Survey contractors map farms, forests, quarries and power lines from sites with no runway. Their crews of one or two arrive by estate car and stand the aircraft on rough ground. We supply these contractors and want a four-rotor tailsitter survey drone: a flying wing that takes off and lands on its tail, with a steerable ball camera under its nose. The ball gives live colour and heat pictures, and a 20-megapixel camera looking straight down does the mapping.

The aircraft must come apart for transport without tools. The crew must be able to cut power to the rotors even if the autopilot has failed, both at the aircraft and by radio. Batteries are changed in the field, and customers already own chargers for 44.4 V packs.

It is a middle-priced product. Buyers compare prices, but they will pay for an aircraft that they can repair. Processes and suppliers are open.

| Need | Target or limit |
|---|---|
| Yearly volume | 100 |
| Take-off mass | 7 kg at most |
| Span | 2.0 m at most |
| Longest piece when packed | 1.2 m |
| Battery voltage | 44.4 V nominal |
| Flight time | 45 min at 20 m/s, with hover at both ends |
| Highest airspeed | 30 m/s |
| Load in gusts and on landing | 3 g, with sideways drift on landing |
| Standing on the ground | 10° slope, 100 mm grass |
| Ball camera, pan | 135° each way |
| Ball camera, tilt | 20° up, 95° down |
| Skin temperature | −10 to 55 °C |
| Weather | a light shower |

# The design

**What the brief asks of the airframe**

The target is 7 kg, but my mass estimate comes to about 8 kg, so I size everything for 8 kg. Weight is then 78.5 N. A 3 g landing puts 8 × 9.81 × 3 / 4 = 59 N on each foot; I use 60 N, plus 30 N of sideways drift. A 2.2 kg battery pulls with 65 N at 3 g.

Body and wings give about 0.65 m² of lifting area. At 20 m/s the lift coefficient is 78.5 / (0.6 × 400 × 0.65) = 0.5, which a 10% section with slight reflex can hold. The span is 1,797 mm over the fins.

**Steering without flaps**

Four rotors in a row along the wing would have no lever for pitch. They would need flaps, and propellers behind the trailing edge blow no air over flaps in hover. I put the rotors on pylons above and below the wing instead. The propeller centres stand about 570 mm apart across and 587 mm apart in height, so differential thrust steers pitch and yaw.

Roll is harder. Propeller torque alone gives 0.35 N m / 20 N = 17.5 N mm per newton of thrust. I cant each shaft 9° inward. With a lever of 339 mm this adds 339 × sin 9° = 53 N mm, and the spin directions are chosen so that the two add up to 70 N mm in hover.

**Rotors**

Hover takes 20 N from each rotor, at 0.35 N m against a rated 0.45. Full throttle gives 32 N at 0.57 N m against a peak of 0.6. Total thrust is 4 × 32 / 78.5 = 1.6 times the weight. The motors drive 292 mm propellers directly.

Each motor is screwed to a 2 mm aluminium plate with six arms, which sits on a ledge in the pod. The nylon therefore never lies under the motor's own screws.

**Standing on the fins**

Folding legs would add hinges and locks. The tip fins reach equally far above and below the wing, so their four rear corners serve as feet. The centre of gravity is about 500 mm above the ground and the feet reach 195 mm to each side. The battery, 44 mm towards the belly, moves the centre of gravity 2.2 × 44 / 8 = 12 mm that way, so the aircraft tips at atan(183 / 500) = 20°. The tail clears the ground by 130 mm and the blades by a little more.

Each fin has two phenolic plates around a 16 mm core. Two 5 mm carbon dowels, 54 mm apart, locate it. If only one foot of a fin takes its 60 N, the moment is 60 × 196 = 11,800 N mm, and drift towards back or belly adds 30 × 283 = 8,500. That is 20,300 / 54 = 376 N across each dowel: 19 MPa in shear. Printed rails fill the right fin's legs, and printed braces join the plates of the left one. The battery lies 12 mm left of centre to balance the rails.

**A wing that slides off**

A one-piece wing breaks the 1.2 m limit, so the outer wings slide off. The body, 1,037 mm long, is then the longest piece.

A carbon joiner, 19.9 mm outside and 17 mm inside, carries the bending. With a quarter of the lift on each outer wing, 3 g gives 59 N acting 331 mm from the tongue's end, or 19.5 N m. Over a section modulus of 362 mm³ that is 54 MPa. Landing is worse: both feet of a fin push forward with 120 N, 667 mm out, which is 80 N m and 221 MPa if the wing's own inertia is left out. A tube with mostly lengthwise fibres should bear that, but it is to be tested. An 8 mm pin in a reamed bore sets the incidence. A sprung plate drops into a grooved pin, and a button under the stub releases it.

**Skins, and what keeps them in shape**

Laminated skins and sandwich frames would bring the mass near 7 kg by estimate. They also mean laying up six large shells by hand for each aircraft, 600 a year. I choose thermoformed PC-ABS, which needs one tool per shape and little labour, but the extra mass stays open (step 2).

The sheet is soft, so four ribs and four webs divide each wing's skins into narrow panels. By estimate these bear 85 N on one foot before they buckle; 120 N on both feet is still to be worked out, and both are to be tested. Ribs and webs are laser-cut from the same plastic, so they grow with the skins. The carbon-capped spar does not. It is bonded from the root to the first rib and slides beyond it. At the fourth rib the skins move 375 mm × 0.00008 × 35 K = 1.05 mm along the spar, and the slots allow 1.15 mm each way.

The body's frames are laser-cut plywood, 2 mm thick with a 3 mm deck, and most locate each other by tabs and slots. Pylons, pods, joint blocks and seam strips are laser-sintered PA12. At 100 or 200 of each a year, their shapes do not repay moulds. Heat sinks are milled from aluminium, because the speed controllers need metal in the airstream.

**The ball camera**

Two direct-drive motors, rated at 0.06 N m, turn the ball. If 0.3 kg sits 5 mm off the pan axis, 3 g needs 0.044 N m; the lighter ball on the tilt axis needs less. Tilt runs on its motor's bearings and a 6802 bearing opposite.

The gimbal hangs on three gel grommets of 10 N/mm each. With 0.4 kg they resonate at √(30,000 / 0.4) / 2π = 44 Hz, well under the rotors' 157 turns a second in hover and about 20 / 0.203 = 99 in cruise.

**Power, leads and the stop**

The bought 12S2P pack holds 44.4 V × 10 Ah = 444 Wh. It feeds a power board with a main switch. The arming button opens and closes that switch. On the body, whoever pressed it would lean over turning blades, so it sits in the outer plate of the right fin, some 530 mm from the nearest blade. The power board counts a push only after 0.3 s, so that noise in the button's long lead does not work the switch. The radio receiver can open the switch without a command from the autopilot. Fed through the autopilot, it would fail with the autopilot's supply, so it has a 5 V converter and a fuse of its own on the power board. Pulling the battery plug isolates everything.

One floating plug in each wing joint carries power and signals. All leads run inside. Those to the ball pass through the hollow pan shaft, and hard stops at 152° keep them from winding up.

**Building and servicing it**

The framed deck goes into the belly skin with its boards fitted, and the back skin closes the body. Each wing frame is bonded into its lower skin and closed by the upper one; pylons, pods, motors and fin follow. Propellers go on last.

The battery leaves through the belly hatch, which hooks in front and is held by magnets behind. Boards are reached through the top hatch, though the power board's rear screws lie 29 mm behind its opening and need a ball-ended key. The gimbal's screws and plug are reached through a cover on the nose. A motor comes out backwards with its plate, and a speed controller comes out with its heat sink.

**Check against the brief**

- Yearly volume: 100 suits the chosen processes. Price: not costed; parts and labour must be priced before release.
- Mass: missed, about 8 kg against 7 (step 2).
- Span: met, 1,797 mm.
- Longest packed piece: met, 1,037 mm.
- Voltage: met, 44.4 V.
- Flight time: to be tested. After three minutes of hover (80 Wh) and a 20% reserve, 275 Wh remain, so cruise may draw 365 W.
- Airspeed of 30 m/s: to be tested.
- 3 g: to be tested. The dowels' 19 MPa is well under the 50 MPa or so that carbon rod bears in shear, but landing can put 221 MPa into the joiner.
- Slope: missed in wind, though in still air it stands on up to 20°. A wind force of 78.5 × 183 / 500 = 29 N at the centre of gravity tips it on level ground, so the wind limit is to be tested. With a drag coefficient of 1.2, 8 m/s of wind does that, perhaps while the blades turn. On a 10° slope only 10° of the 20° remain, so 78.5 × tan 10° = 14 N, or 5.5 m/s down the slope, is enough (step 1).
- Grass: met, 130 mm.
- Pan: met, 150° in use. Looking aft, the belly hides everything down to about 21° below level.
- Tilt: met, 30° up and 110° down.
- Temperature: to be tested. The spar's play suffices by only 0.1 mm (step 3), and the long plywood sills are bonded to body skins that grow more than they do, so the stress in that glue must be worked out.
- Shower: to be tested. The air inlet has a water-repellent mesh, but the outlet is open and the hatches have no gaskets (step 3).
- Tool-free transport: met by the latches.
- Stop without the autopilot: met, at the aircraft by the button on the right fin, and by radio through a receiver with its own supply.
- Pictures: the cameras and a data link are fitted; live reception is to be tested.
- Battery change: met by hand, with magnets, straps and a plug.
- Repair: partly met. Motors, controllers, boards and fins unscrew, but pylons are bonded, so a broken one can cost a wing (step 2).

Three more weak spots remain. A short in the arming button's lead counts as a push, and would stop the rotors in flight (step 3). At full throttle each wing plug carries 40 A, which is its full rating (step 3). The balance point also depends on the battery's place, and the neutral point must be worked out before stability is proved in flight.

The model that follows still lacks these changes:

1. Lengthen the fin legs to spread the feet. How far depends on the wind crews fly in, reckoned on a 10° slope; mass and dowel loads rise.
2. Ask the buyer: is 8 kg acceptable, or are laminated skins and sandwich frames worth their hand work? And may a broken pylon cost a wing, or must pylons unscrew?
3. Add a resistor at the arming button, to tell a push from a short; a mesh on the air outlet; hatch gaskets; longer spar slots; and larger wing plug contacts or a lower current limit.

Steps 1 and 3 hold up release; step 2 must be settled before forming tools are ordered.

design.py (build123d, millimetres) builds the pieces and their assembly, and ends with product, the parts list, where each made piece names the folder of its shop programs. Its other words: bodies: what moves as one, the first standing still; joins: how the copies of a body hold; joints: a tree, each at 0 in the pose drawn; after: joints that move first; holds_by: the pair that keeps a setting, or hand, or load; stops: copies that meet at the end of a range; springs: their two ends; cables: drawn only; order: each copy with the way it comes from, and how far; show: about six seconds of the product at work; stands: false if it is held, hung or bolted down; comes_out: pulls right out; in_place: wound, tied or threaded where it sits; yearly: how many are made in a year; spec: the ratings, loads, sizes and flows of such a product; drives: what moves each axis; tools: tool points with their payload; balances: it walks, flies, swims or balances. Part 1 of 5:

FILE: design.py
"""Four-rotor tailsitter survey drone: a flying wing with a ball camera under its nose."""

import functools
import math
from bisect import bisect

from build123d import *


# The aircraft's own frame: x to the left tip, y aft from the wing joint's leading edge, z up from the chord plane.
# Pieces that come in a left and a right are drawn for the left.
HEIGHT = 389.8  # of the chord plane over the lowest blade tip
GLUE = 0.18  # glue line between a skin and what is bonded to it
SEAM = GLUE / 2  # each skin stops this short of the parting line, which shows as a fine seam
FIT = 0.3  # play of printed and laser-cut pieces
PILOT = 1.7  # for the 2.2 thread-forming screws
PLY, DECK_PLY = 2, 3

# Body. Rows: y, half width, belly, back, parting line, share of the width and of the depth that the lower corner takes, the same for the upper corner.
BODY_WALL = 0.9
BODY_SHEETS = {1: 1, -1: 1.1}  # back and belly; their shallow stubs and their rims keep 98% of it
LINING = BODY_WALL + GLUE  # whatever is bonded inside lies this far under the outer face, clear of the thickest wall
BODY_DRAFT = 1.5
BODY_ROWS = [
    (-602, 4, 64, 71, 67.5, 0.8, 0.8, 0.8, 0.8),
    (-599, 10, 58, 76, 67.5, 0.8, 0.8, 0.8, 0.8),
    (-592, 17, 49, 81, 67.5, 0.8, 0.8, 0.8, 0.8),
    (-578, 25, 36, 85, 67.5, 0.8, 0.8, 0.8, 0.8),
    (-540, 43, 6, 88, 66, 0.8, 0.8, 0.7, 0.8),
    (-480, 71, -33, 91, 60, 0.68, 0.72, 0.55, 0.8),
    (-420, 99, -67, 92, 47, 0.47, 0.56, 0.42, 0.7),
    (-365, 123, -90, 92, 25, 0.36, 0.5, 0.33, 0.55),
    (-338, 132, -98, 92, 12, 0.33, 0.52, 0.3, 0.5),
    (-310, 136, -101, 92, 3, 0.31, 0.55, 0.29, 0.46),
    (-280, 136, -102, 92, 0, 0.29, 0.55, 0.29, 0.46),
    (150, 136, -102, 92, 0, 0.29, 0.55, 0.29, 0.46),
    (260, 136, -102, 84, 0, 0.29, 0.5, 0.32, 0.5),
    (320, 134, -102, 74, 0, 0.29, 0.5, 0.36, 0.55),
    (360, 127, -100, 63, 0, 0.35, 0.52, 0.42, 0.6),
    (395, 111, -88, 48, 0, 0.48, 0.6, 0.5, 0.7),
    (420, 86, -61, 32, 0, 0.6, 0.7, 0.6, 0.8),
    (431, 56, -31, 17, 0, 0.7, 0.8, 0.7, 0.8),
    (435, 20, -8, 5, 0, 0.8, 0.8, 0.8, 0.8),
]
BODY_CUTS = (-602, -599.6, -596, -590.5, -583, -573, -560, -543, -522, -498, -472, -446, -420, -396, -374, -355, -338, -322, -306, -290, -273, -254, -230, -200, -160, -110, -55, 0, 55, 105,
             150, 190, 226, 258, 286, 310, 331, 350, 366, 380, 392, 403, 412, 419, 424.5, 428.5, 431.5, 433.3, 434.4, 435)
SHOULDER_Y, HALF_WIDTH, BELLY, BACK = BODY_ROWS[10][:4]
SCOOP_TOP, SCOOP_BACK, SCOOP_R, SCOOP_PLAN_R, SCOOP_DRAFT, SCOOP_EDGE_R = 42, -484, 30, 300, 4, 5

# Seams: printed strips lap both skins from inside, and line their rims up
STRIP_T, STRIP_LAP = 0.9, 6
NOSE_SEAM_YS, NOSE_BAR = (-588, -262), (8, 2)
STUB_SEAM_XS, TAIL_SEAM_XS = (160, 274), (18, 104)
EDGE_STRIP_XS, EDGE_STRIP_SHARE = (282, 570, 858), 0.035  # of the wing's chord

# Hatches: half width, front, rear, front and rear corner radius. Each hooks under its sill in front, is held by magnets behind, and has stringers.
HATCH_WALL, HATCH_GAP = 0.8, 0.5
BELLY_HATCH = (96, -166, 392, 6, 30)
TOP_HATCH = (86, -318, 124, 12, 12)
SILL_IN, SILL_OUT, SILL_BAR = 7, 5, 30  # a sill's lip inside the opening, its land outside, and its rear bar
BELLY_SILL_END, TOP_SILL_END, TAIL_SILL_T = 300, 132, 1.2  # behind the belly sill, a printed one follows the upswept tail
MAGNET_X, HATCH_MAGNET_D, SILL_MAGNET_D, MAGNET_H, MAGNET_PLAY = 48, 10, 15, 2, 1.1
BELLY_MAGNET_Y, TOP_MAGNET_Y = 376, 112
HOOK_W, HOOK_T, HOOK_FOOT, HOOK_PLAY = 100, 2, 12, 0.35
STRINGER_L, STRINGER_H, STRINGER_END, STRINGER_TAPER = 385, 12, 4, 60  # two under the top hatch, in line with the magnets
BELLY_STRINGER_END, BELLY_STRINGER_H, STRINGER_HOLE_D, STRINGER_HOLE_PITCH = 356, 18, 10, 16  # three on the belly hatch
FINGER_R, WELL_R, WELL_DEPTH, WELL_AHEAD, WELL_WALL = 12, 13, 10, 9, 1.2  # the notch in a hatch's rear edge, and the closed well that reaches under the hatch
VENT_L, VENT_W, VENT_PITCH, VENTS = 36, 4, 10, 5  # cooling air comes in through a mesh in the top hatch and leaves over the tail, which drains round its sensor
INLET_Y, OUTLET_Y, MESH = -240, 330, (56, 48, 0.3)
# Cover over the gimbal's screws and plug. Rows: y, half width.
COVER_ROWS, COVER_R, COVER_LEDGE, COVER_SILL_T = [(-578, 11), (-538, 28), (-478, 32)], 6, 3, 1.2
COVER_SCREWS = [(x, -518) for x in (24, -24)]

# Inside frame
NOSE_FRAME_Y, FRONT_FRAME_Y, MID_FRAME_Y, REAR_FRAME_Y = -400, -190, 143, 260
KEEL_X, KEEL_TOP = 98, 28
DECK_Z = -12
DECK_TOP = DECK_Z + DECK_PLY
DECK_TABS, TAB_L = (-140, -40, 60, 230), 24
KEEL_TENON = (-70, -40)
DECK_WINDOWS = [((-8, 32), (-230, -172)), ((-25, 49), (-138, -92)), ((70, 90), (-176, -56)), ((-88, -42), (-112, -52)), ((-36, 78), (46, 120)), ((-88, -56), (100, 126))]  # x, y
FRAME_RING, FRAME_LAP, FRAME_RELIEF, FRAME_RELIEF_Z = 14, 10, 5, 44
STUB_RIB_X, STUB_RIB_Y = 175, (-110, 255)

# Wing: a 10% section with a little reflex. Heights in per cent of the chord, upper (1) and lower (-1).
WING_WALL = 0.7
STATIONS = (0, 0.004, 0.0125, 0.025, 0.05, 0.1, 0.15, 0.2, 0.3, 0.4, 0.5, 0.6, 0.7, 0.8, 0.9, 0.96, 1)
FOIL = {1: (0, 0.85, 1.55, 2.25, 3.3, 4.7, 5.6, 6.2, 6.7, 6.45, 5.6, 4.5, 3.25, 2, 0.9, 0.33, 0),
        -1: (0, 0.8, 1.35, 1.8, 2.35, 2.9, 3.15, 3.3, 3.35, 3.15, 2.85, 2.5, 2.1, 1.6, 0.92, 0.4, 0)}
TRAILING_EDGE = 0.7  # half its thickness
JOINT_X, TIP_X = 278, 880
JOINT_LEAD, JOINT_TRAIL, TIP_LEAD, TIP_TRAIL = 5, 332, 233, 392
JOINT_GAP = 0.6
TONGUE_X, TONGUE_FRONT, TONGUE_BACK, TONGUE_R, JOINT_R = 213, 78, 248, 16, 3
SPAR_SHARE, SPAR_START = 0.3, 283  # of the chord; x of its root
RIB_XS, RIB_SHARES, RIB_T = (400, 520, 640, 760), (0.05, 0.82), 1.5  # ribs and webs are of the skins' plastic, and grow with them in the sun
WEBS = {"Front web": (0.18, SPAR_START), "Middle web": (0.36, 408), "Rear web": (0.53, SPAR_START), "Trailing web": (0.72, SPAR_START)}  # share of the chord, x of the root
SHEAR_WEB_T, WEB_RIM, WEB_PITCH, WEB_POST = 0.8, 3.5, 30, 8  # they keep the skins from buckling up to 85 N on one foot
TIP_RIB_W, TIP_RIB_WALL, SPAR_SEAT, SPAR_FLOAT = 20, 1.2, 11, 2
SPAR_CAP, SPAR_CAP_L = 2, 612  # square carbon rods on both edges of the spar

# Wing stub. Rows: x, leading edge, trailing edge, the chord that sets its thickness.
STUB_ROWS = [(90, -256, 392, 410), (120, -254, 388, 410), (136, -244, 381, 405), (165, -188, 368, 385), (190, -133, 355, 365), (212, -82, 344, 350), (230, -45, 335, 342), (246, -21, 332, 336),
             (262, -5, 331, 331), (JOINT_X, JOINT_LEAD, JOINT_TRAIL, JOINT_TRAIL - JOINT_LEAD), (290, 10, 333, 324)]
# Its blend into the body: x, and how far the stub has swollen there.
STUB_BLEND = [(100, 15), (111, 15), (120, 15), (126, 14.8), (130, 14.2), (133, 12.9), (135.5, 10.6), (138, 8), (141, 5.5), (145, 3.1), (150, 1.2), (156, 0.2),
              *((x, 0) for x in (164, 174, 186, 199, 212, 223, 234, 245, 256, 267, 278, 290))]

JOINER_Y, JOINER_Z, JOINER_D, JOINER_BORE, JOINER_L = 160, 4, 19.9, 17, 790
SOCKET_D, SOCKET_BORE, SOCKET_END, WING_SOCKET_L = 22, 20, 403, 189  # sleeves sold with their ground joiner; they and the pins are bonded in a jig
PIN_Y, PIN_Z, PIN_D, PIN_L, PIN_BORE = 232, 1.5, 8, 30, 8.05  # reamed in the stub
PLUG_Y, PLUG_Z, PLUG_RECESS, PLUG_SCREWS = 197, 3, 3.75, 33.3  # D-sub shell size A, IEC 60807: 6.5 between the mated flanges
STOP_PADS, STOP_PAD_D = [(TONGUE_X, 135), (JOINT_X, 62)], 8  # x, y: the wing is pushed home against these
ROOT_WALL = 2
LATCH_X, LATCH_Y, LATCH_Z = 259, 46, 2
LATCH_PIN_D, LATCH_GROOVE_D, LATCH_HOLE_D, LATCH_TRAVEL = 8, 5.6, 9.2, 1.8
LATCH_W, LATCH_T, LATCH_LOW, LATCH_HIGH, LATCH_TANG, LATCH_PLAY = 14, 2, -5.5, 8, 3, 0.2
BUTTON_D, BUTTON_FLANGE_D, BUTTON_FLANGE_H, BUTTON_H = 6.5, 9.5, 3.7, 6.2
SPRING_D, SPRING_WIRE, SPRING_FITTED, SPRING_FREE = 5.5, 0.5, 8, 12

# Pylons. A pylon's own frame: z along it, x toward its outer flank, y as on the aircraft.
CORNERS = {"Upper left": (1, 1), "Lower left": (1, -1), "Lower right": (-1, -1), "Upper right": (-1, 1)}
PYLON_X, PYLON_LEAN = 245, 10
PYLON_LENGTH = 296  # chord plane to the pod's axis
PYLON_LEAD, PYLON_CHORD, PYLON_THICK = 92, 152, 27  # at the chord plane
PYLON_TOP_LEAD, PYLON_TOP_CHORD, PYLON_TOP_THICK = 232, 88, 19  # at the pod's axis
PYLON_WALL, PYLON_BLEND = 1, 8
PYLON_FOIL = (0, 0.22, 0.38, 0.52, 0.68, 0.85, 0.94, 0.98, 1, 0.97, 0.89, 0.77, 0.62, 0.44, 0.24, 0.1, 0)
TUBE_SHARE, TUBE_D, TUBE_BORE = 0.22, 10, 8
TUBE_START, TUBE_L = {1: 7.5, -1: -2}, {1: 292, -1: 302}  # z of its foot, and its length, in an upper and in a lower pylon; each stands 20 deep in its pod
PYLON_RIBS = (34, 75, 180, 240)
WIRE_HOLE_Y, WIRE_HOLE = 192, (12, 22)  # in the wing skin under each pylon
# Heat sink of the speed controller, flush in the outer flank
SINK_AT, SINK_SWEEP, SINK_TILT = (6.4, 213, 126), 21, 5
SINK_L, SINK_W, SINK_BASE, SINK_H = 72, 44, 1.5, 4
SINK_FINS, SINK_FIN_PITCH, SINK_FIN_W, SINK_FIN_L = 5, 12, 3, 36
SINK_SCREWS = [(31.5, 17), (-31.5, -17)]
ESC = (42, 24, 7)
ESC_PLUGS, PLUG_TONGUE = {"Controller plug": (15, 5, 9), "Phase plug": (12, 5, 9)}, 5  # width, height, length; they come out with the heat sink

# Pods, motors and propellers
POD_D, POD_WALL = 78, 1
POD_TIP, POD_MOUTH, POD_FRONT, POD_BACK = 118, 136, 202, 319
POD_ROWS = [(POD_TIP + 1, 4), (POD_TIP + 5, 9), (POD_MOUTH, 18.8), (160, 29), (185, 36), (POD_FRONT, POD_D / 2)]  # y, radius
POD_CREASE = 0.14  # the nose's slope where it meets the barrel
POD_SPIGOT, POD_KEY = 8, (4, 1.2)  # a nose is keyed and bonded; what it holds is reached from behind with the motor off
POD_LEDGE_R, POD_LEDGE_T, POD_BOSS_D, POD_BOSS_L = 32.5, 1.5, 8, 5  # under the motor plate
POD_HOLE_Y, LEAD_HOLE_R = 262, 18.5
GROMMET_HOLE_D, GROMMET_BORE, GROMMET_D, GROMMET_FLANGE = 12, 8, 16, 2
ANTENNA_D, ANTENNA_TIP, ANTENNA_SEAT, ANTENNA_SCREWS, ANTENNA_FLARE = 35, 103, 142, 22, 8
PITOT_D, PITOT_TIP = 6, 75  # on the upper right pod
MOTOR_CANT = 9  # each shaft points inward by this; with the propeller's own torque, a newton of thrust rolls the aircraft with 70 N mm in hover and 84 in cruise
MOTOR_D, BELL_START, BELL_END, MOTOR_BASE_D, MOTOR_BASE_H = 80, 13, 49, 42, 5
MOTOR_PCD, MOTOR_PILOT_D = 32, 14  # four M3
MOTOR_PLATE_D, MOTOR_PLATE_T, MOTOR_PLATE_HUB_D, MOTOR_PLATE_ARM_W, MOTOR_PLATE_PCD = 75, 2, 46, 12, 68.4  # six M3, reached between the bell's spokes
MOTOR_PLATE_HOLE_D = 3.4  # M3 clearance, ISO 273 medium
STATOR_D, STATOR_BORE, STATOR_START, STATOR_END, STATOR_SLOTS = 52, 30, 14, 26, 24
BEARING_TUBE_D, BEARING_TUBE_H, MOTOR_SHAFT_D = 16, 34, 6
BELL_BORE, MAGNET_RING_D, BELL_WALL, BELL_SPOKES, BELL_NOTCH = 53, 57, 0.9, 6, (14, 3)  # the spokes carry a cooling shroud round the magnet ring
PROP_D, PROP_PITCH, PROP_SEAT, PROP_PHASE = 292, 203, 69, 30  # 11.5 x 8 inch
HUB_D, HUB_H, HUB_PILOT, HUB_SCREWS, HUB_WASHER_T, SPACER_D = 22, 7, 4, 12, 2, 18  # 4 mm pilot, two M3
BLADE_ROWS = [(8, 11, 4.5), (18, 11, 4), (30, 14, 3.2), (45, 18, 2.8), (62, 21, 2.5), (85, 19, 2.1), (110, 15, 1.6), (130, 11, 1.2), (PROP_D / 2, 8, 0.8)]  # radius, chord, thickness

# Tip fins, in y and z; they are symmetric about the chord plane and their four rear corners are the feet.
FIN_PLATE, OUTER_PLATE, FIN_CORE, FIN_RIM, FIN_WALL = 1.5, 1.2, 16, 7, 1
FIN_NOSE, FIN_NECK, FIN_HEIGHT = 218, 27, 215
FIN_KNEE, FIN_TOE, FIN_TRAIL = 361, 455, 558  # where the leg's leading edge meets the neck and the sole; the outer plate's trailing edge
FIN_KNEE_R, FIN_TOE_R, FIN_HEEL_R = 60, 55, 18
FIN_CROTCH, FIN_INSTEP, FIN_FOOT = (424, 38), (490, 167), FIN_TRAIL + FIN_RIM  # the inner plate's rear edge
FAIRING_END = (378, 62)  # where the fairing ends on the leg's leading edge
FAIRING_HOLES = [(229, 0), (412, 0), *((y, z * up) for up in (1, -1) for y, z in ((257, 15), (355, 21), (383, 45)))]
RAIL_HOLES = [(418, 115), (440, 84), (470, 139), (463, 193), (504, 202), (507, 175), (549, 196)]
HEEL_HOLE = (549, 177)  # in the outer plate only
POST_HOLES, BOSS_D = [RAIL_HOLES[k] for k in (1, 2, 5, 6)], 5.5  # the left fin has no rails; a web through these, far back in the slot, makes a beam of each phenolic leg
BRACE_T, BRACE_BOSS_D = 1.4, 6
TIP_SCREW_YS, TIP_SEAT, TIP_COUNTERBORE, TIP_INSERT_L = (268, 294), 4, 7, 5.7  # these screws clamp fairing and inner plate to the wing
DOWEL_YS, DOWEL_D, DOWEL_BORE, DOWEL_L = (255, 309), 5, 5.05, 36  # two carbon dowels take the feet's moment

# Gimbal. Its own frame lies at the ball's centre.
BALL_D, BALL_Y, BALL_Z, BALL_WALL = 102, -545, -21.5, 1.6
PAN, TILT = 6, 6
PAN_RANGE, TILT_UP, TILT_DOWN = 152, 32, 112  # to the stops; the controller keeps 2 degrees short of them
PAN_STOP_D, PAN_GROOVE_W, PAN_GROOVE_DEPTH, TILT_STOP_R, TILT_STOP_D, LUG_R = 3.8, 4.8, 2, 19, 2.2, 22  # a screw's head in a groove, and a screw's shank between two lugs
BAND_X, BALL_GAP, CAP_FLAT_X = 34.4, 0.5, 50
FACE_Y, FACE_CREASE, FACE_SLOPE = -43, 5, 6
DAY_Z, DAY_D, DAY_SEAT_Y, DAY_LENS_D = -13, 33, -31, 24
HEAT_Z, HEAT_D, HEAT_W, HEAT_SEAT_Y, HEAT_LENS_D = 19, 23, 33, -38, 17  # its recess is oval
CAMERA_BACK_Y, CLAMP_SCREW_ZS = -9, (36, -33)
BALL_SCREWS = [(x, z) for x in (24, -24) for z in (38.5, -38.5)]
COLLAR_D, COLLAR_Z, COLLAR_H, ARM_W, WEB_T, WEB_R = 58, 51.8, 9.7, 24, 2.1, 31
COLLAR_SLOT = (12, 3)
CAP_SCREW = (7, 41.5)
DRIVE_D, DRIVE_H, DRIVE_PCD, DRIVE_SHAFT_D, DRIVE_BORE, DRIVE_STUB = 35, 18, 19, 8, 5, 7  # both gimbal motors, four M2.5 at each end
CEILING = SCOOP_TOP - BALL_Z
DAMPER_D, DAMPER_WAIST, DAMPER_BORE, DAMPER_GRIP, DAMPER_CUSHION = 7, 5, 3, 3, 2.5  # the gimbal hangs on three gel grommets, at about 45 Hz
HOUSING_D, HOUSING_BORE, HOUSING_FLANGE_D, HOUSING_FLANGE_T, HOUSING_TOP, HOUSING_PCD, HOUSING_SWAY = 38.5, 36.5, 54, 3, 3, 47, 1.75
HOUSING_FOOT = CEILING - DAMPER_CUSHION - HOUSING_FLANGE_T
ROTOR_Z = HOUSING_FOOT - 0.5
WEB_X = BAND_X + BALL_GAP
CHEEK_X, CHEEK_T = WEB_X - DRIVE_H, 3
IDLER, JOURNAL_D = (15, 24, 5), 14.97  # bearing 6802, bonded on its journal, and into the ball in line with the tilt motor
NOSE_RING_D, NOSE_RING_H, NOSE_RING_LOBE_D = 52, DAMPER_GRIP - LINING, 13
GIMBAL_PLUG, GIMBAL_SOCKET_Y = (22, 6, 9), -490  # width, height, length
GYRO = (12, 12, 3)  # behind the camera plate
SENSOR_BOARD_D, SENSOR_BOARD_FLAT, SENSOR_BOARD_T, SENSOR_BOARD_HOLE, SENSOR_BOARD_SCREWS, SENSOR_BOARD_LIFT = 36, 11.5, 1, 13, 30, 1.5
RING_MAGNET, LEAD_R = (12, 8, 3), 15
AXLE_D, AXLE_BORE, AXLE_FLANGE_D, AXLE_FLANGE_T, AXLE_PCD = 17, 11, 28, 2, 23
GROOVE_R, GROOVE_W, ARM_KNEE, TAB_T = 55, 3, 46, 2.5
CAMERA_PLATE_W, CAMERA_PLATE_T, CAMERA_SCREWS, WINDOW_T = 22, 1.5, 14, 1

# Belly sensors
MAPPER_Y, HOOD_D, HOOD_NECK_D, HOOD_Z, HOOD_H, BELLY_WINDOW_D = -288, 43, 34, -120, 10, 30
HOOD_BORE, HOOD_MOUTH_D, HOOD_SEAT = BELLY_WINDOW_D + 0.2, 34, 6
HOOD_BREAK = 0.3  # chamfer on the edges that a finger reaches
RANGER_Y, RANGER_D, RANGER_Z, RANGER_RING = -233, 22, -118, (27, 2)
SENSOR_SHELF = -94
MAPPER, MAPPER_SCREWS, RANGER_SCREWS = (42, 42, 30), 50, 32
TAIL_SENSOR, TAIL_SENSOR_Y, TAIL_SCREWS = (26, 18, 12), 434, 33  # looks at the ground in hover

# Battery and electronics
BATTERY, BATTERY_X, BATTERY_Y, PAD_T = (90, 200, 60), 12, -130, 2  # its place offsets the right fin's rails, and puts the centre of gravity at y = 65
BATTERY_REAR, BATTERY_FRONT, BATTERY_PLAY = BATTERY_Y + BATTERY[1] / 2, BATTERY_Y - BATTERY[1] / 2, 1
STRAP_YS, STRAP_W, STRAP_T = (-155, -75), 20, 1.5
STOP_W, STOP_L, STOP_H, STOP_WALL, STOP_HOLES, BATTERY_PAD_L = 68, 20, 10, 2, [(x, 12) for x in (-27, 27)], 146
XT90_AT, XT90_SCREWS = (-68, 72), 32
AUTOPILOT, AUTOPILOT_AT = (44, 84, 13), (BATTERY_X, -14)
MODULES = {"Survey computer": ((38, 54, 12), (64, -12)), "Control receiver": ((36, 44, 10), (-64, -12)), "Gimbal controller": ((36, 44, 9), (-66, -150))}  # size, place
MODULE_SOCKETS = {"Survey computer": {"power": (-4, 20), "link": (10, 10), "autopilot": (-10, -6), "mapper": (10, -20), "gimbal": (-4, -20)},
                  "Control receiver": {"autopilot": (4, -8), "stop": (4, 14)}, "Gimbal controller": {"power": (-6, 14), "autopilot": (8, 14), "gimbal": (0, -14)}}
LEAD_SOCKET = (8, 4, 3)  # keyed and latching
EAR_T = 2
SWITCH_Y, SWITCH_D, SWITCH_HOLE_D, SWITCH_BACK, SWITCH_DEPTH = 332, 12, 12.4, 12, 15.5  # in the right fin's outer plate, clear of the blades
SWITCH_LEAD_SHARE, SWITCH_LEAD_HOLE = 0.62, 3  # its lead runs along the wing at this share of the chord
BOARD, BOARD_AT, BOARD_HOLES, STANDOFF_H = (136, 96, 1.6), (20, 82), (128, 88), 8
BOARD_WIRES, BOARD_WIRE_PITCH = {"battery": (-55, 31), "left": (52, 31), "right": (26, 31)}, 14  # the plus pad of each pair; minus lies ahead of it
BOARD_WIRE_HOLE = 4.4
BOARD_PLUGS = {"autopilot": (-30, -42), "computer": (8, -42), "gimbal": (50, -42), "switch": (7, 11.5), "stop": (8, 18)}
BOARD_PLUG_KINDS = {"autopilot": ("PH", 6), "computer": ("PH", 2), "gimbal": ("XH", 2), "switch": ("PH", 3), "stop": ("PH", 4)}  # JST series, pins: no two are alike
JST_PITCH = {"PH": 2, "XH": 2.5}
SENSOR_PLUG = (0, -12)


# ---- Outer shapes, from which the skins and what lies inside them are cut ----


def rod(a, b, d):
    """A cylinder from a to b."""
    a, b = Vector(a), Vector(b)
    return Solid.make_cylinder(d / 2, (b - a).length, Plane(a, z_dir=b - a))


def block(xs, ys, zs):
    """A box between those pairs of coordinates."""
    low = [min(v) for v in (xs, ys, zs)]
    return Solid.make_box(*(abs(b - a) for a, b in (xs, ys, zs)), Plane(tuple(low)))


def bolt_circle(d, count=4, start=45):
    return [(d / 2 * math.cos(a), d / 2 * math.sin(a)) for a in (math.radians(start + 360 * k / count) for k in range(count))]


def round_corners(sketch, corners):
    """Rounds the corners of the sketch in hand that lie at those points: {(u, v): radius}."""
    for point, radius in corners.items():
        fillet(sketch.vertices().sort_by_distance((*point, 0))[0], radius)


def between(rows, x):
    """The row at x, on curves through the given rows that never overshoot them."""
    k = min(max(bisect([r[0] for r in rows], x) - 1, 0), len(rows) - 2)
    rate = lambda j, i: (rows[j + 1][i] - rows[j][i]) / (rows[j + 1][0] - rows[j][0])

    def slope(j, i):
        p, q = rate(max(j - 1, 0), i), rate(min(j, len(rows) - 2), i)
        return 2 * p * q / (p + q) if p * q > 0 else 0

    h = rows[k + 1][0] - rows[k][0]
    t = (x - rows[k][0]) / h
    return (x, *((1 + 2 * t) * (1 - t) ** 2 * rows[k][i] + t * (1 - t) ** 2 * h * slope(k, i) + t * t * (3 - 2 * t) * rows[k + 1][i] + t * t * (t - 1) * h * slope(k + 1, i) for i in range(1, len(rows[0]))))


def inset(rings, wall, along):
    """Rings of points moved by wall along the normal of the surface that they span. The first and last stay square to along."""
    out = []
    for i, ring in enumerate(rings):
        row = []
        for j, p in enumerate(ring):
            ways = [(b - a).normalized() for a, b in zip(ring[max(j - 1, 0):j + 1], ring[max(j, 1):j + 2])]
            normal = (ways[0] + ways[-1]).cross(rings[min(i + 1, len(rings) - 1)][j] - rings[max(i - 1, 0)][j]).normalized()
            if i in (0, len(rings) - 1):
                normal -= along * normal.dot(along)
            row.append(p + normal * wall)
        out.append(row)
    return out


def through_wall(p, q, wall):
    """q lies on the way from p into a wall that is cut aslant, where inset leaves it short: the point on the wall's other face."""
    return p + (q - p) * (wall / (q - p).length) ** 2


def arch(y, side, past):
    """Control points of the body's upper (1) or lower (-1) half section at y; it runs on by past beyond the parting line."""
    _, half, belly, back, mid, *shares = between(BODY_ROWS, y)
    depth, wide, high = (back - mid, *shares[2:]) if side > 0 else (mid - belly, *shares[:2])
    lean, cx, cz = math.tan(math.radians(BODY_DRAFT)), wide * half, high * depth
    wall = [-past, 0, (depth - cz) * 0.6, depth - cz, depth - cz * (0.5 + 0.28 * high)]
    quarter = [(half - lean * h, h) for h in wall] + [(half - cx * (0.5 + 0.28 * wide), depth), (half - cx, depth), ((half - cx) * 0.8, depth)]
    return [Vector(x, y, mid + side * h) for x, h in quarter + [(0, depth)] + [(-x, h) for x, h in quarter[::-1]]]


def closed_bspline(points):
    spans = len(points) - 3
    curve = Edge.make_bspline(points, [0] * 3 + list(range(spans + 1)) + [spans] * 3, 3)
    return Wire([curve, Edge.make_line(points[-1], points[0])])


@functools.cache
def trunk(side, wall=0.0):
    """Half the body without its stubs, wall inside the outer face."""
    rings = [arch(y, side, 6 if wall else 5) for y in BODY_CUTS]
    if wall:
        rings[1:-1] = inset(rings, side * wall, Vector(0, 1, 0))[1:-1]
        for end, shift in ((0, wall), (-1, -wall)):
            rings[end] = [p + Vector(0, shift, 0) for p in rings[end]]
    return Solid.make_loft([closed_bspline(ring) for ring in rings])


def parting(y):
    return between(BODY_ROWS, min(max(y, BODY_ROWS[0][0]), BODY_ROWS[-1][0]))[4]


@functools.cache
def beyond(side, shift=SEAM):
    """All that lies on the other side of the parting line, and shift over it."""
    with BuildPart() as far:
        with BuildSketch(Plane.YZ):
            with BuildLine():
                Spline([(y, parting(y) + side * shift) for y in range(-640, SHOULDER_Y + 1, 10)], tangents=[(1, 0), (1, 0)])
                Polyline((SHOULDER_Y, side * shift), (480, side * shift), (480, -side * 150), (-640, -side * 150), (-640, parting(-640) + side * shift))
            make_face()
        extrude(amount=TIP_X + 50, both=True)
    return far.part


@functools.cache
def scoop(wall=0.0):
    """The hollow under the nose in which the ball turns."""
    run, middle = math.tan(math.radians(SCOOP_DRAFT)), SCOOP_BACK - SCOOP_PLAN_R
    with BuildPart() as hollow:
        with BuildSketch(Plane.YZ.shift_origin((0, middle, 0))) as side:
            r = SCOOP_PLAN_R + wall
            Polygon((0, -80), (-r - 80 * run, -80), (-r + (SCOOP_TOP + wall) * run, SCOOP_TOP + wall), (0, SCOOP_TOP + wall), align=None)
            fillet(side.vertices().group_by(Axis.Y)[-1].sort_by(Axis.X)[0], SCOOP_R + wall)
        revolve(axis=Axis((0, middle, 0), (0, 0, 1)))
    return hollow.part


def wing_row(x):
    share = (x - JOINT_X) / (TIP_X - JOINT_X)
    lead, trail = JOINT_LEAD + (TIP_LEAD - JOINT_LEAD) * share, JOINT_TRAIL + (TIP_TRAIL - JOINT_TRAIL) * share
    return x, lead, trail, trail - lead


def foil(x, lead, trail, chord, side, swell=0.0):
    """Points of the upper (1) or lower (-1) face of a wing section; swell thickens it, less so at its edges."""
    return [Vector(x, lead + (trail - lead) * s, side * (chord * h / 100 + TRAILING_EDGE * s + swell * (1 - math.exp(-8 * s)) * (1 - 0.5 * s ** 8))) for s, h in zip(STATIONS, FOIL[side])]


@functools.cache
def foil_table(side):
    curve = Edge.make_spline([(100 * s, h) for s, h in zip(STATIONS, FOIL[side])], parameters=[math.sqrt(s) for s in STATIONS])
    return [(p.X / 100, p.Y / 100) for p in (curve @ (k / 300) for k in range(301)) if p.X >= 0]


def surface_z(row, y, side, wall=0.0):
    """Height of a wing section's upper or lower face at y, wall inside it."""
    _, lead, trail, chord = row

    def height(y):
        s = min(max((y - lead) / (trail - lead), 0), 1)
        return chord * between(foil_table(side), s)[1] + TRAILING_EDGE * s

    return side * (height(y) - wall * math.hypot(1, height(y + 0.5) - height(y - 0.5)))


def stub_row(x):
    return between(STUB_ROWS, x)


def room_outline(rows, y0, y1, wall):
    """Upper and lower points, in y and z, of what fits inside all those wing sections from y0 to y1."""
    ys = [y0 + (y1 - y0) * (k / 14) ** 1.4 for k in range(15)]
    return [[(y, side * min(side * surface_z(row, y, side, wall) for row in rows)) for y in ys] for side in (1, -1)]


def room(row_at, xs, shares, wall):
    """The room inside a wing or stub through its sections at xs, between two shares of the chord."""
    wires = []
    for row in map(row_at, xs):
        x, lead, trail, _ = row
        upper, lower = ([Vector(x, y, z) for y, z in face] for face in room_outline([row], *(lead + (trail - lead) * s for s in shares), wall))
        even = list(range(len(upper)))
        wires.append(Wire([Edge.make_spline(upper, parameters=even), Edge.make_line(upper[-1], lower[-1]), Edge.make_spline(lower[::-1], parameters=even), Edge.make_line(lower[0], upper[0])]))
    return Solid.make_loft(wires, len(xs) == 2)


def foil_loft(rings, side, skirt, ruled=False):
    """A solid under the face through those rings, which runs on by skirt beyond the chord plane with a little draft."""
    wires = []
    for ring in rings:
        nose, tail = ring[0], ring[-1]
        corners = [tail, Vector(tail.X, tail.Y + skirt / 10, -side * skirt), Vector(nose.X, nose.Y - skirt / 10, -side * skirt), nose]
        wires.append(Wire([Edge.make_spline(ring, parameters=[math.sqrt(s) for s in STATIONS]), *(Edge.make_line(a, b) for a, b in zip(corners, corners[1:]))]))
    return Solid.make_loft(wires, ruled)


@functools.cache
def wing(side, wall=0.0):
    """The upper or lower half of the left outer wing, wall inside the outer face; it is longer than the wing at both ends."""
    rings = [foil(*wing_row(x), side) for x in (TONGUE_X - 15 - 4 * wall, TIP_X + 15 + 4 * wall)]
    return foil_loft(inset(rings, side * wall, Vector(1, 0, 0)) if wall else rings, side, 3 + 4 * abs(wall), True)


def stub_rings(side):
    """Sections of the upper or lower half of the left wing stub, whose blend follows the flank of the body."""
    rings = []
    for x, swell in STUB_BLEND:
        follow = min(max((205 - x) / 50, 0), 1, (x - STUB_BLEND[0][0]) / 30)
        follow *= follow * (3 - 2 * follow)
        rings.append([p - Vector(follow * (HALF_WIDTH - between(BODY_ROWS, p.Y)[1]), 0, 0) for p in foil(*stub_row(x), side, swell)])
    return rings


@functools.cache
def stub(side, wall=0.0):
    rings = stub_rings(side)
    if wall:
        rings = [[*ring[:-1], ring[-1] - Vector(0, wall, 0)] for ring in inset(rings, side * wall, Vector(1, 0, 0))]
    return foil_loft(rings, side, 3 + 2 * wall)


@functools.cache
def hull(side, wall=0.0):
    """Half the body with both stubs."""
    with BuildPart() as body:
        add(trunk(side, wall))
        if side < 0:
            add(scoop(wall), mode=Mode.SUBTRACT)
            rim = body.faces().sort_by(SortBy.AREA)[-1].inner_wires()[0]
            fillet(rim.edges(), SCOOP_EDGE_R - wall)
        add([stub(side, wall), stub(side, wall).mirror(Plane.YZ)])
    return body.part


def meets(shape, start, direction):
    """The point and the outward normal where a ray from start, inside that shape, leaves it."""
    start, direction = Vector(start), Vector(direction)
    ahead = [hit for hit in shape.find_intersection_points(Axis(start, direction)) if (hit[0] - start).dot(direction) > 0]
    return min(ahead, key=lambda hit: (hit[0] - start).length)


def seam_strip(form, middles, direction, along, sense):
    """Lies on the inside of both halves of a form. middles: points of the parting line's plane, from which direction leads out to the seam."""
    laps = [STRIP_LAP * k / 3 for k in range(-3, 4)]
    outer = [[meets(form(1 if lap > 0 else -1, LINING), Vector(middle) + Vector(0, 0, lap), direction)[0] for lap in laps] for middle in middles]
    inner = inset(outer, sense * STRIP_T, Vector(along))
    for end in (0, -1):
        inner[end] = [through_wall(p, q, STRIP_T) for p, q in zip(outer[end], inner[end])]
    even = list(range(len(laps)))
    return Solid.make_loft([Wire([Edge.make_spline(a, parameters=even), Edge.make_line(a[-1], b[-1]), Edge.make_spline(b[::-1], parameters=even), Edge.make_line(b[0], a[0])]) for a, b in zip(outer, inner)])


def spaced(ends, count):
    return [ends[0] + (ends[1] - ends[0]) * k / count for k in range(count + 1)]


# ---- Pylons and pods ----


def pylon_place(corner):
    """From a pylon's own frame to the aircraft's. corner: (1 left or -1 right, 1 upper or -1 lower)."""
    left, up = corner
    return Pos(left * PYLON_X, 0, 0) * Rot(0, left * (PYLON_LEAN if up > 0 else 180 - PYLON_LEAN), 0)


def pylon_row(z):
    """Leading edge, chord and thickness of a pylon at z."""
    share = z / PYLON_LENGTH
    return tuple(a + (b - a) * share for a, b in ((PYLON_LEAD, PYLON_TOP_LEAD), (PYLON_CHORD, PYLON_TOP_CHORD), (PYLON_THICK, PYLON_TOP_THICK)))


def pylon_point(k, flank, z, swell):
    lead, chord, thick = pylon_row(z)
    s = STATIONS[k]
    ahead = 0.7 * swell * max(0, 1 - s / 0.3) ** 2
    return Vector(flank * (thick / 2 * PYLON_FOIL[k] + 0.8 * s + swell * min(1, PYLON_FOIL[k] * 1.25 if s < 0.3 else 1.02 - 0.72 * s ** 5)), lead + chord * s - ahead, z)


def pylon_ring(level, swell):
    """A section round a pylon, fatter by swell; level gives its z at each x and y."""
    points = []
    for k, flank in [(k, 1) for k in range(len(STATIONS) - 1, 0, -1)] + [(k, -1) for k in range(len(STATIONS))]:
        p = pylon_point(k, flank, level(0, PYLON_TOP_LEAD), swell)
        for _ in range(3):
            p = pylon_point(k, flank, level(p.X, p.Y), swell)
        points.append(p)
    roots = [math.sqrt(s) for s in STATIONS]
    return Wire([Edge.make_spline(points, parameters=[-r for r in roots[:0:-1]] + roots), Edge.make_line(points[-1], points[0])])


@functools.cache
def pylon_form(up):
    """The outside of a left pylon, outer flank toward +x, with its blends into wing and pod."""
    lean = math.radians(PYLON_LEAN)
    on_wing = lambda x, y: (abs(surface_z(wing_row(PYLON_X + x), y, up)) + x * math.sin(lean)) / math.cos(lean)
    on_pod = lambda x, y: PYLON_LENGTH - math.sqrt((POD_D / 2) ** 2 - x * x)
    blend = [(-2.4, 1), (-0.8, 0.95), (0.5, 0.72), (1.8, 0.46), (3.5, 0.24), (5.7, 0.08), (8.5, 0), (12.5, 0), (18, 0)]
    rings = [pylon_ring(lambda x, y: -9, PYLON_BLEND)]
    rings += [pylon_ring(lambda x, y: on_wing(x, y) + h, PYLON_BLEND * share) for h, share in blend]
    rings += [pylon_ring(lambda x, y: on_wing(x, y) + (on_pod(x, y) - on_wing(x, y)) * share, 0) for share in (0.11, 0.16, 0.24, 0.35, 0.5, 0.65, 0.76, 0.84, 0.89)]
    rings += [pylon_ring(lambda x, y: on_pod(x, y) - h, 0.7 * PYLON_BLEND * share) for h, share in blend[::-1]]
    rings += [pylon_ring(lambda x, y: PYLON_LENGTH - POD_D / 2 + 9, 0.7 * PYLON_BLEND)]
    return Solid.make_loft(rings)


def motor_place(hand):
    """From a motor's own frame, z aft along its shaft, to its pod's. hand: 1 where the pylon's outer flank is +x."""
    return Pos(0, POD_BACK, 0) * Rot(0, 0, hand * MOTOR_CANT) * Rot(-90, 0, 0)


# ---- Body ----


def outboard(grow):
    """The plan of all that lies beyond the left wing joint, grown by grow."""
    joint, tongue, front, back = JOINT_X - grow, TONGUE_X - grow, TONGUE_FRONT - grow, TONGUE_BACK + grow
    with BuildSketch() as plan:
        Polygon((joint, -300), (TIP_X - GLUE, -300), (TIP_X - GLUE, 450), (joint, 450), (joint, back), (tongue, back), (tongue, front), (joint, front), align=None)
        round_corners(plan, {(tongue, front): TONGUE_R + grow, (tongue, back): JOINT_R + grow, (joint, front): JOINT_R - grow, (joint, back): JOINT_R - grow})
    return plan.sketch


def hatch_plan(hatch, grow=0.0):
    half, front, rear, front_r, rear_r = hatch
    with BuildSketch() as plan:
        with Locations((0, (front + rear) / 2)):
            Rectangle(2 * (half + grow), rear - front + 2 * grow)
        fillet(plan.vertices().group_by(Axis.Y)[0], front_r + grow)
        fillet(plan.vertices().group_by(Axis.Y)[-1], rear_r + grow)
    return plan.sketch


def vents(y):
    with BuildSketch() as slots:
        with Locations((0, y)):
            with GridLocations(VENT_PITCH, 0, VENTS, 1):
                SlotOverall(VENT_L, VENT_W, rotation=90)
    return slots.sketch


def lid_plan(hatch):
    """A hatch's outline, with a finger notch in its rear edge."""
    with BuildSketch() as plan:
        add(hatch_plan(hatch, -HATCH_GAP / 2))
        with Locations((0, hatch[2])):
            Circle(FINGER_R, mode=Mode.SUBTRACT)
    return plan.sketch


def cover_plan(grow):
    half = [(x, y) for y, x in COVER_ROWS]
    with BuildSketch() as plan:
        Polygon(*half, *((-x, y) for x, y in half[::-1]), align=None)
        fillet(plan.vertices(), COVER_R)
        offset(amount=grow)
    return plan.sketch


def gimbal_opening():
    """Leaves the pan housing room to sway, with a slot for each damper."""
    with BuildSketch() as hole:
        Circle(HOUSING_D / 2 + HOUSING_SWAY)
        for spot in HOUSING_SCREWS:
            with Locations(Vector(spot) * 0.75):
                SlotCenterPoint((0, 0), Vector(spot) / 4, DAMPER_WAIST)
    return hole.sketch


BUTTON_HOLES = [(left * LATCH_X, LATCH_Y, BUTTON_D + 1) for left in (1, -1)]  # x, y, diameter
SENSOR_OPENINGS = [(0, MAPPER_Y, HOOD_NECK_D + 1), (0, RANGER_Y, RANGER_D + 1)]
HOUSING_SCREWS = bolt_circle(HOUSING_PCD, 3, -90)
TAIL_HOLES = [(way * TAIL_SCREWS / 2, TAIL_SENSOR_Y - TAIL_SENSOR[1] + 4) for way in (1, -1)]
TAIL_NOTCH = (TAIL_SENSOR[0] + 1, TAIL_SENSOR[2] + 3)  # width, height


def body_skin(side, openings):
    with BuildPart() as skin:
        add(hull(side))
        add(hull(side, BODY_WALL), mode=Mode.SUBTRACT)
        add(beyond(side), mode=Mode.SUBTRACT)
        with BuildSketch():
            add(outboard(JOINT_GAP / 2))
            mirror(about=Plane.YZ)
            add(openings)
        extrude(amount=120, both=True, mode=Mode.SUBTRACT)
    return skin.part


def make_belly_skin():
    with BuildSketch() as openings:
        add(hatch_plan(BELLY_HATCH, HATCH_GAP / 2))
        with Locations((0, BALL_Y)):
            add(gimbal_opening())
        for x, y, d in BUTTON_HOLES + SENSOR_OPENINGS:
            with Locations((x, y)):
                Circle(d / 2)
    return body_skin(-1, openings.sketch)


def make_back_skin():
    with BuildSketch() as openings:
        add([hatch_plan(TOP_HATCH, HATCH_GAP / 2), cover_plan(HATCH_GAP / 2), vents(OUTLET_Y)])
    with BuildPart() as skin:
        add(body_skin(1, openings.sketch))
        add(block((-TAIL_NOTCH[0] / 2, TAIL_NOTCH[0] / 2), (TAIL_SENSOR_Y - 20, TAIL_SENSOR_Y + 5), (0, TAIL_NOTCH[1])), mode=Mode.SUBTRACT)
    return skin.part


def make_belly_hatch():
    with BuildPart() as hatch:
        with BuildSketch(Plane.XY.offset(BELLY - 5)):
            add(lid_plan(BELLY_HATCH))
        extrude(amount=60)
        add(trunk(-1), mode=Mode.INTERSECT)
        add(trunk(-1, HATCH_WALL), mode=Mode.SUBTRACT)
    return hatch.part


def make_top_hatch():
    with BuildPart() as hatch:
        with BuildSketch():
            add(lid_plan(TOP_HATCH))
            add(vents(INLET_Y), mode=Mode.SUBTRACT)
        extrude(amount=HATCH_WALL)
    return hatch.part


def sill_plan(hatch, bar):
    """The ledge that is bonded inside an opening, and on which its hatch lies. bar: where its rear bar begins."""
    with BuildSketch() as ledge:
        add(hatch_plan(hatch, SILL_OUT))
        opening((SILL_IN - hatch[0], hatch[0] - SILL_IN), (hatch[1] + SILL_IN, bar), 8)
    return ledge.sketch


TAIL_BAR = BELLY_STRINGER_END + SILL_IN + 1
TOP_WELL_Y = TOP_HATCH[2] - WELL_AHEAD


def make_belly_sill():
    with BuildPart() as ledge:
        with BuildSketch():
            add(sill_plan(BELLY_HATCH, TAIL_BAR))
            opening((-HALF_WIDTH, HALF_WIDTH), (BELLY_SILL_END, BODY_CUTS[-1]))
        extrude(amount=PLY)
    return ledge.part


@functools.cache
def on_belly(x, y):
    """A place on the belly's outer face, with z along its normal into the body."""
    point, normal = meets(trunk(-1), (x, y, -40), (0, 0, -1))
    return Location(Plane(point, x_dir=Vector(normal.Z, 0, -normal.X), z_dir=-normal))


def make_tail_sill():
    """Carries the belly hatch's rear end and its magnets, and closes the well behind its finger notch."""
    well, seats = on_belly(0, BELLY_HATCH[2] - WELL_AHEAD), [on_belly(x, BELLY_MAGNET_Y) for x in (MAGNET_X, -MAGNET_X)]
    with BuildPart() as ledge:
        with BuildSketch(Plane.XY.offset(BELLY - 5)):
            add(sill_plan(BELLY_HATCH, TAIL_BAR))
            opening((-HALF_WIDTH, HALF_WIDTH), (BODY_CUTS[0], BELLY_SILL_END + FIT))
        extrude(amount=60)
        add(trunk(-1, LINING + TAIL_SILL_T), mode=Mode.SUBTRACT)
        add([well * rod((0, 0, 0), (0, 0, WELL_DEPTH + WELL_WALL), 2 * (WELL_R + WELL_WALL)), *(seat * rod((0, 0, 0), (0, 0, LINING + PLY), SILL_MAGNET_D + 2) for seat in seats)])
        add(trunk(-1, LINING), mode=Mode.INTERSECT)
        add([well * rod((0, 0, -5), (0, 0, WELL_DEPTH), 2 * WELL_R), *(seat * rod((0, 0, -5), (0, 0, 9), HATCH_MAGNET_D + 2 * MAGNET_PLAY) for seat in seats),
             *(seat * rod((0, 0, LINING + PLY), (0, 0, 9), SILL_MAGNET_D + 1) for seat in seats)], mode=Mode.SUBTRACT)
    return ledge.part


def make_top_sill():
    """A tongue behind it backs the rim of the finger well."""
    with BuildPart() as ledge:
        with BuildSketch():
            add(sill_plan(TOP_HATCH, TOP_SILL_END - SILL_OUT - SILL_BAR))
            opening((-MAGNET_X, MAGNET_X), (TOP_HATCH[2], TOP_SILL_END), 2, Mode.ADD)
            with Locations((MAGNET_X, TOP_MAGNET_Y), (-MAGNET_X, TOP_MAGNET_Y)):
                Circle(HATCH_MAGNET_D / 2 + MAGNET_PLAY, mode=Mode.SUBTRACT)
            with Locations((0, TOP_WELL_Y)):
                Circle(WELL_R, mode=Mode.SUBTRACT)
        extrude(amount=PLY)
    return ledge.part


def make_finger_well():
    """Bonded under the top sill, where a fingertip reaches under the hatch."""
    depth, rim = WELL_DEPTH - PLY, WELL_R + WELL_WALL
    return turned([(WELL_R, 0), (WELL_R, -depth), (0, -depth), (0, -depth - WELL_WALL), (rim, -depth - WELL_WALL), (rim, -WELL_WALL), (rim + 2, -WELL_WALL), (rim + 2, 0)])


def make_nose_cover():
    """Lies flush on its sill, under two screws."""
    with BuildPart() as cover:
        with BuildSketch(Plane.XY.offset(BACK - 20)):
            add(cover_plan(-HATCH_GAP / 2))
        extrude(amount=25)
        add(trunk(1), mode=Mode.INTERSECT)
        add(trunk(1, BODY_WALL), mode=Mode.SUBTRACT)
        with Locations(*cover_screws()):
            Hole(1.2, 3)
    return cover.part


@functools.cache
def cover_screws():
    hits = [meets(trunk(1), (x, y, BACK - 20), (0, 0, 1)) for x, y in COVER_SCREWS]
    return [Location(Plane(point, z_dir=normal)) for point, normal in hits]


def make_nose_sill():
    """Bonded round the opening in the nose's back."""
    with BuildPart() as ledge:
        with BuildSketch(Plane.XY.offset(BACK - 20)):
            add(cover_plan(SILL_OUT - 1))
            add(cover_plan(-COVER_LEDGE), mode=Mode.SUBTRACT)
            with Locations(*COVER_SCREWS):
                Circle(BOSS_D)
        extrude(amount=25)
        add(trunk(1, LINING + COVER_SILL_T), mode=Mode.SUBTRACT)
        add([place * rod((0, 0, -7), (0, 0, 0), BOSS_D) for place in cover_screws()])
        add(trunk(1, LINING), mode=Mode.INTERSECT)
        add([place * rod((0, 0, -8), (0, 0, 0), PILOT) for place in cover_screws()], mode=Mode.SUBTRACT)
    return ledge.part


HATCH_INSIDE = HATCH_WALL + 0.05  # with the glue line
STRINGER_START = SILL_IN + HOOK_FOOT + 1 + FIT  # from a hatch's front edge


def make_hatch_hook():
    """Bonded on the hatch's inner face, with its origin at the sill's inner edge; its lip reaches forward over the sill."""
    lip, rise = SILL_IN - 1, LINING + PLY + HOOK_PLAY - HATCH_INSIDE
    with BuildPart() as hook:
        with BuildSketch(Plane.YZ):
            Polygon((1, 0), (1 + HOOK_FOOT, 0), (1 + HOOK_FOOT, 1.6), (5, rise + HOOK_T), (-lip, rise + HOOK_T), (-lip, rise + 0.7), (2 - lip, rise), (1, rise), align=None)
        extrude(amount=HOOK_W / 2, both=True)
    return hook.part

def make_hatch_stringer():
    """Bonded on edge behind the hook; it keeps the hatch flat against the suction of flight."""
    with BuildPart() as stringer:
        with BuildSketch():
            Polygon((0, 0), (STRINGER_L, 0), (STRINGER_L, STRINGER_END), (STRINGER_L - STRINGER_TAPER, STRINGER_H), (STRINGER_TAPER, STRINGER_H), (0, STRINGER_END), align=None)
        extrude(amount=PLY)
    return stringer.part


def make_belly_stringer():
    """Drawn in y and z; it runs from the hook to the tail sill, and its foot follows the hatch."""
    front, rear = BELLY_HATCH[1] + STRINGER_START, BELLY_STRINGER_END
    foot = [(y, meets(trunk(-1, HATCH_INSIDE), (0, y, -40), (0, 0, -1))[0].Z) for y in spaced((BELLY_SILL_END, rear), 4)]
    level = BELLY + HATCH_INSIDE
    with BuildPart() as stringer:
        with BuildSketch():
            with BuildLine():
                Spline(foot)
                Polyline(foot[-1], (rear, foot[-1][1] + STRINGER_END), (rear - 2 * STRINGER_TAPER, level + BELLY_STRINGER_H), (front + 2 * STRINGER_TAPER, level + BELLY_STRINGER_H),
                         (front, level + STRINGER_END), (front, level), foot[0])
            make_face()
            with Locations(((front + rear) / 2, level + BELLY_STRINGER_H / 2 - 1)):
                with GridLocations(STRINGER_HOLE_PITCH, 0, round((rear - front - 3.5 * STRINGER_TAPER) / STRINGER_HOLE_PITCH), 1):
                    Circle(STRINGER_HOLE_D / 2, mode=Mode.SUBTRACT)
        extrude(amount=PLY)
    return stringer.part


NOSE_BAR_YS = (NOSE_SEAM_YS[0] + NOSE_BAR[0] / 2, GIMBAL_SOCKET_Y)


def make_nose_seam():
    """Backs the seam on both sides of the nose; the rear one of its two bars carries the gimbal's socket."""
    flank = seam_strip(trunk, [(0, y, parting(y)) for y in spaced(NOSE_SEAM_YS, 24)], (1, 0, 0), (0, 1, 0), 1)
    width, thickness = NOSE_BAR
    with BuildPart() as bars:
        add([block((-HALF_WIDTH, HALF_WIDTH), (y - width / 2 + 0.5, y + width / 2), (parting(y) - thickness, parting(y))) for y in NOSE_BAR_YS])
        add(trunk(-1, LINING + STRIP_T / 2), mode=Mode.INTERSECT)
    with BuildPart() as seam:
        add([flank, flank.mirror(Plane.YZ), bars.part])
    return seam.part


@functools.cache
def make_left_stub_seam():
    """Backs the seam in the stub's leading edge."""
    with BuildPart() as seam:
        add(seam_strip(stub, [(x, stub_row(x)[1] + 60, 0) for x in spaced(STUB_SEAM_XS, 14)], (0, -1, 0), (1, 0, 0), 1))
    return seam.part


def make_right_stub_seam():
    return mirrored(make_left_stub_seam())


SILL_Z = BELLY + LINING
TOP_SILL_Z = BACK - LINING - PLY
KEEL_FOOT = SILL_Z + PLY


def frame_outline(y):
    """The body's section at y, in x and z, inside its skins, and cut back where the stubs open into it or a strip backs the seam."""
    halves, mid = [], parting(y)
    for side in (1, -1):
        rings = [arch(y + step, side, 6) for step in (0, 1)]
        ring = [through_wall(p, q, LINING) for p, q in zip(rings[0], inset(rings, side * LINING, Vector(0, 1, 0))[0])]
        with BuildSketch() as half:
            add(Face(closed_bspline([Vector(p.X, p.Z) for p in ring])))
            with Locations((0, mid)):
                Rectangle(400, 150, align=(Align.CENTER, Align.MIN if side > 0 else Align.MAX), mode=Mode.INTERSECT)
        halves.append(half.edges().sort_by(SortBy.LENGTH)[-1])
    ends = [sorted((e @ 0, e @ 1), key=lambda p: p.X) for e in halves]
    flank, relief = between(BODY_ROWS, y)[1], FRAME_RELIEF_Z if y > SHOULDER_Y else STRIP_LAP + 3
    with BuildSketch() as outline:
        add(Face(Wire(halves + [Edge.make_line(a, b) for a, b in zip(*ends) if (a - b).length > 1e-6])))
        for left in (1, -1):
            opening((left * (flank - FRAME_RELIEF), left * (flank + FRAME_RELIEF)), (mid - relief, mid + relief), 2)
    return outline.sketch


def opening(us, vs, radius=0.0, mode=Mode.SUBTRACT):
    """A rectangle between those pairs of coordinates, in the sketch in hand."""
    with Locations(((us[0] + us[1]) / 2, (vs[0] + vs[1]) / 2)):
        size = abs(us[1] - us[0]), abs(vs[1] - vs[0])
        RectangleRounded(*size, radius, mode=mode) if radius else Rectangle(*size, mode=mode)


def end_frame(y, front):
    """The front or rear bulkhead, into which keels and deck are tenoned. The battery reaches through the front one, the belly hatch's stringers through the rear."""
    inner, top = KEEL_X - 8, between(BODY_ROWS, y + PLY)[3] - LINING - FRAME_RING - (STRINGER_H - PLY) * front
    middle, tenon = (BATTERY_X, STOP_W / 2) if front else (0, TAB_L)
    with BuildPart() as frame:
        with BuildSketch() as face:
            add(frame_outline(y + PLY))
            opening((-inner - 14, inner + 14), (DECK_TOP + 8, top), 26)
            opening((-inner, inner), (BELLY + FRAME_RING if front else BELLY - 20, DECK_Z - 8 * (not front)), 14)
            opening((middle - tenon - FIT / 2, middle + tenon + FIT / 2), (DECK_Z - FIT / 2, DECK_TOP + FIT / 2))
            for left in (1, -1):
                opening((left * (KEEL_X - FIT / 2), left * (KEEL_X + PLY + FIT / 2)), (KEEL_TENON[0] - FIT / 2, KEEL_TENON[1] + FIT / 2))
                opening((left * (KEEL_X + 9), left * (KEEL_X + 23)), (-62, DECK_Z - 4), 6)
            if front:
                opening((-TOP_HATCH[0] - SILL_OUT - 1, TOP_HATCH[0] + SILL_OUT + 1), (TOP_SILL_Z, BACK))
                for x in (MAGNET_X, -MAGNET_X):
                    opening((x - 4, x + 4), (BACK - HATCH_INSIDE - STRINGER_H - 1.5, BACK + 5), 2)  # for the top hatch's stringers
            else:
                opening((-BELLY_HATCH[0] - SILL_OUT - 1, BELLY_HATCH[0] + SILL_OUT + 1), (BELLY, KEEL_FOOT))
        extrude(face.sketch, amount=PLY)
    return frame.part


def make_nose_bulkhead():
    """A ring that keeps the nose in shape behind the gimbal; it is cut to the section at its front face."""
    _, half, belly, back = between(BODY_ROWS, NOSE_FRAME_Y)[:4]
    with BuildPart() as frame:
        with BuildSketch() as face:
            add(frame_outline(NOSE_FRAME_Y))
            opening((FRAME_RING - half, half - FRAME_RING), (belly + FRAME_RING - 2, back - FRAME_RING + 2), 46)
        extrude(face.sketch, amount=PLY)
    return frame.part


def make_front_bulkhead():
    return end_frame(FRONT_FRAME_Y, True)


def make_rear_bulkhead():
    return end_frame(REAR_FRAME_Y, False)


def make_spar_bulkhead():
    """An arch that straddles the keels just ahead of the joiner, and is halved into them."""
    outer = KEEL_X + PLY + FIT / 2
    with BuildPart() as frame:
        with BuildSketch() as face:
            add(frame_outline(MID_FRAME_Y + PLY))
            opening((-outer, outer), (BELLY - 5, KEEL_TOP - FRAME_LAP))
            opening((-KEEL_X + 8, KEEL_X - 8), (-10, BACK - LINING - FRAME_RING), 24)
            opening((-BELLY_HATCH[0] - SILL_OUT - 6, BELLY_HATCH[0] + SILL_OUT + 6), (BELLY - 5, KEEL_FOOT + 4))
            for left in (1, -1):
                opening((left * (KEEL_X + 9), left * (KEEL_X + 23)), (-62, 40), 6)
        extrude(face.sketch, amount=PLY)
    return frame.part


def make_keel():
    """Drawn in y and z: one wall of the battery bay, which carries the deck and the joiner's socket."""
    front, rear = FRONT_FRAME_Y + PLY, REAR_FRAME_Y
    with BuildPart() as keel:
        with BuildSketch() as face:
            opening((front, rear), (KEEL_FOOT, KEEL_TOP), mode=Mode.ADD)
            opening((front - PLY, rear + PLY), KEEL_TENON, mode=Mode.ADD)
            opening((front + 30, MID_FRAME_Y - 40), (DECK_TOP + 12, KEEL_TOP + 30), 14)
            opening((MID_FRAME_Y - FIT / 2, MID_FRAME_Y + PLY + FIT / 2), (KEEL_TOP - FRAME_LAP, KEEL_TOP))
            for y in DECK_TABS:
                opening((y - (TAB_L + FIT) / 2, y + (TAB_L + FIT) / 2), (DECK_Z - FIT / 2, DECK_TOP + FIT / 2))
            opening((PLUG_Y - 15, PLUG_Y + 19), (-3, 20), 6)  # wing leads
            with Locations((JOINER_Y, JOINER_Z)):
                Circle((SOCKET_D + FIT) / 2, mode=Mode.SUBTRACT)
            with Locations(((front + rear) / 2, (KEEL_FOOT + DECK_Z) / 2)):
                with GridLocations(87, 0, 5, 1):
                    RectangleRounded(73, 62, 16, mode=Mode.SUBTRACT)
        extrude(face.sketch, amount=PLY)
    return keel.part


def ears(name):
    """Where a module's two screws stand, about its middle."""
    width, length, _ = MODULES[name][0]
    return [(0, way * (length / 2 + 4.5)) if length > width else (way * (width / 2 + 4.5), 0) for way in (1, -1)]


MODULE_SCREWS = [(at[0] + x, at[1] + y) for name, (_, at) in MODULES.items() for x, y in ears(name)]
BOARD_SCREWS = [(BOARD_AT[0] + u * BOARD_HOLES[0] / 2, BOARD_AT[1] + v * BOARD_HOLES[1] / 2) for u in (1, -1) for v in (1, -1)]
XT90_HOLES = [(XT90_AT[0], XT90_AT[1] + way * XT90_SCREWS / 2) for way in (1, -1)]
STOP_FACES = [(BATTERY_REAR, 1), (BATTERY_FRONT - BATTERY_PLAY, -1)]  # y, and the way that the stop points
STOP_SCREWS = [(BATTERY_X + u, y + way * v) for y, way in STOP_FACES for u, v in STOP_HOLES]
DECK_NOSE = BATTERY_FRONT - BATTERY_PLAY - STOP_L
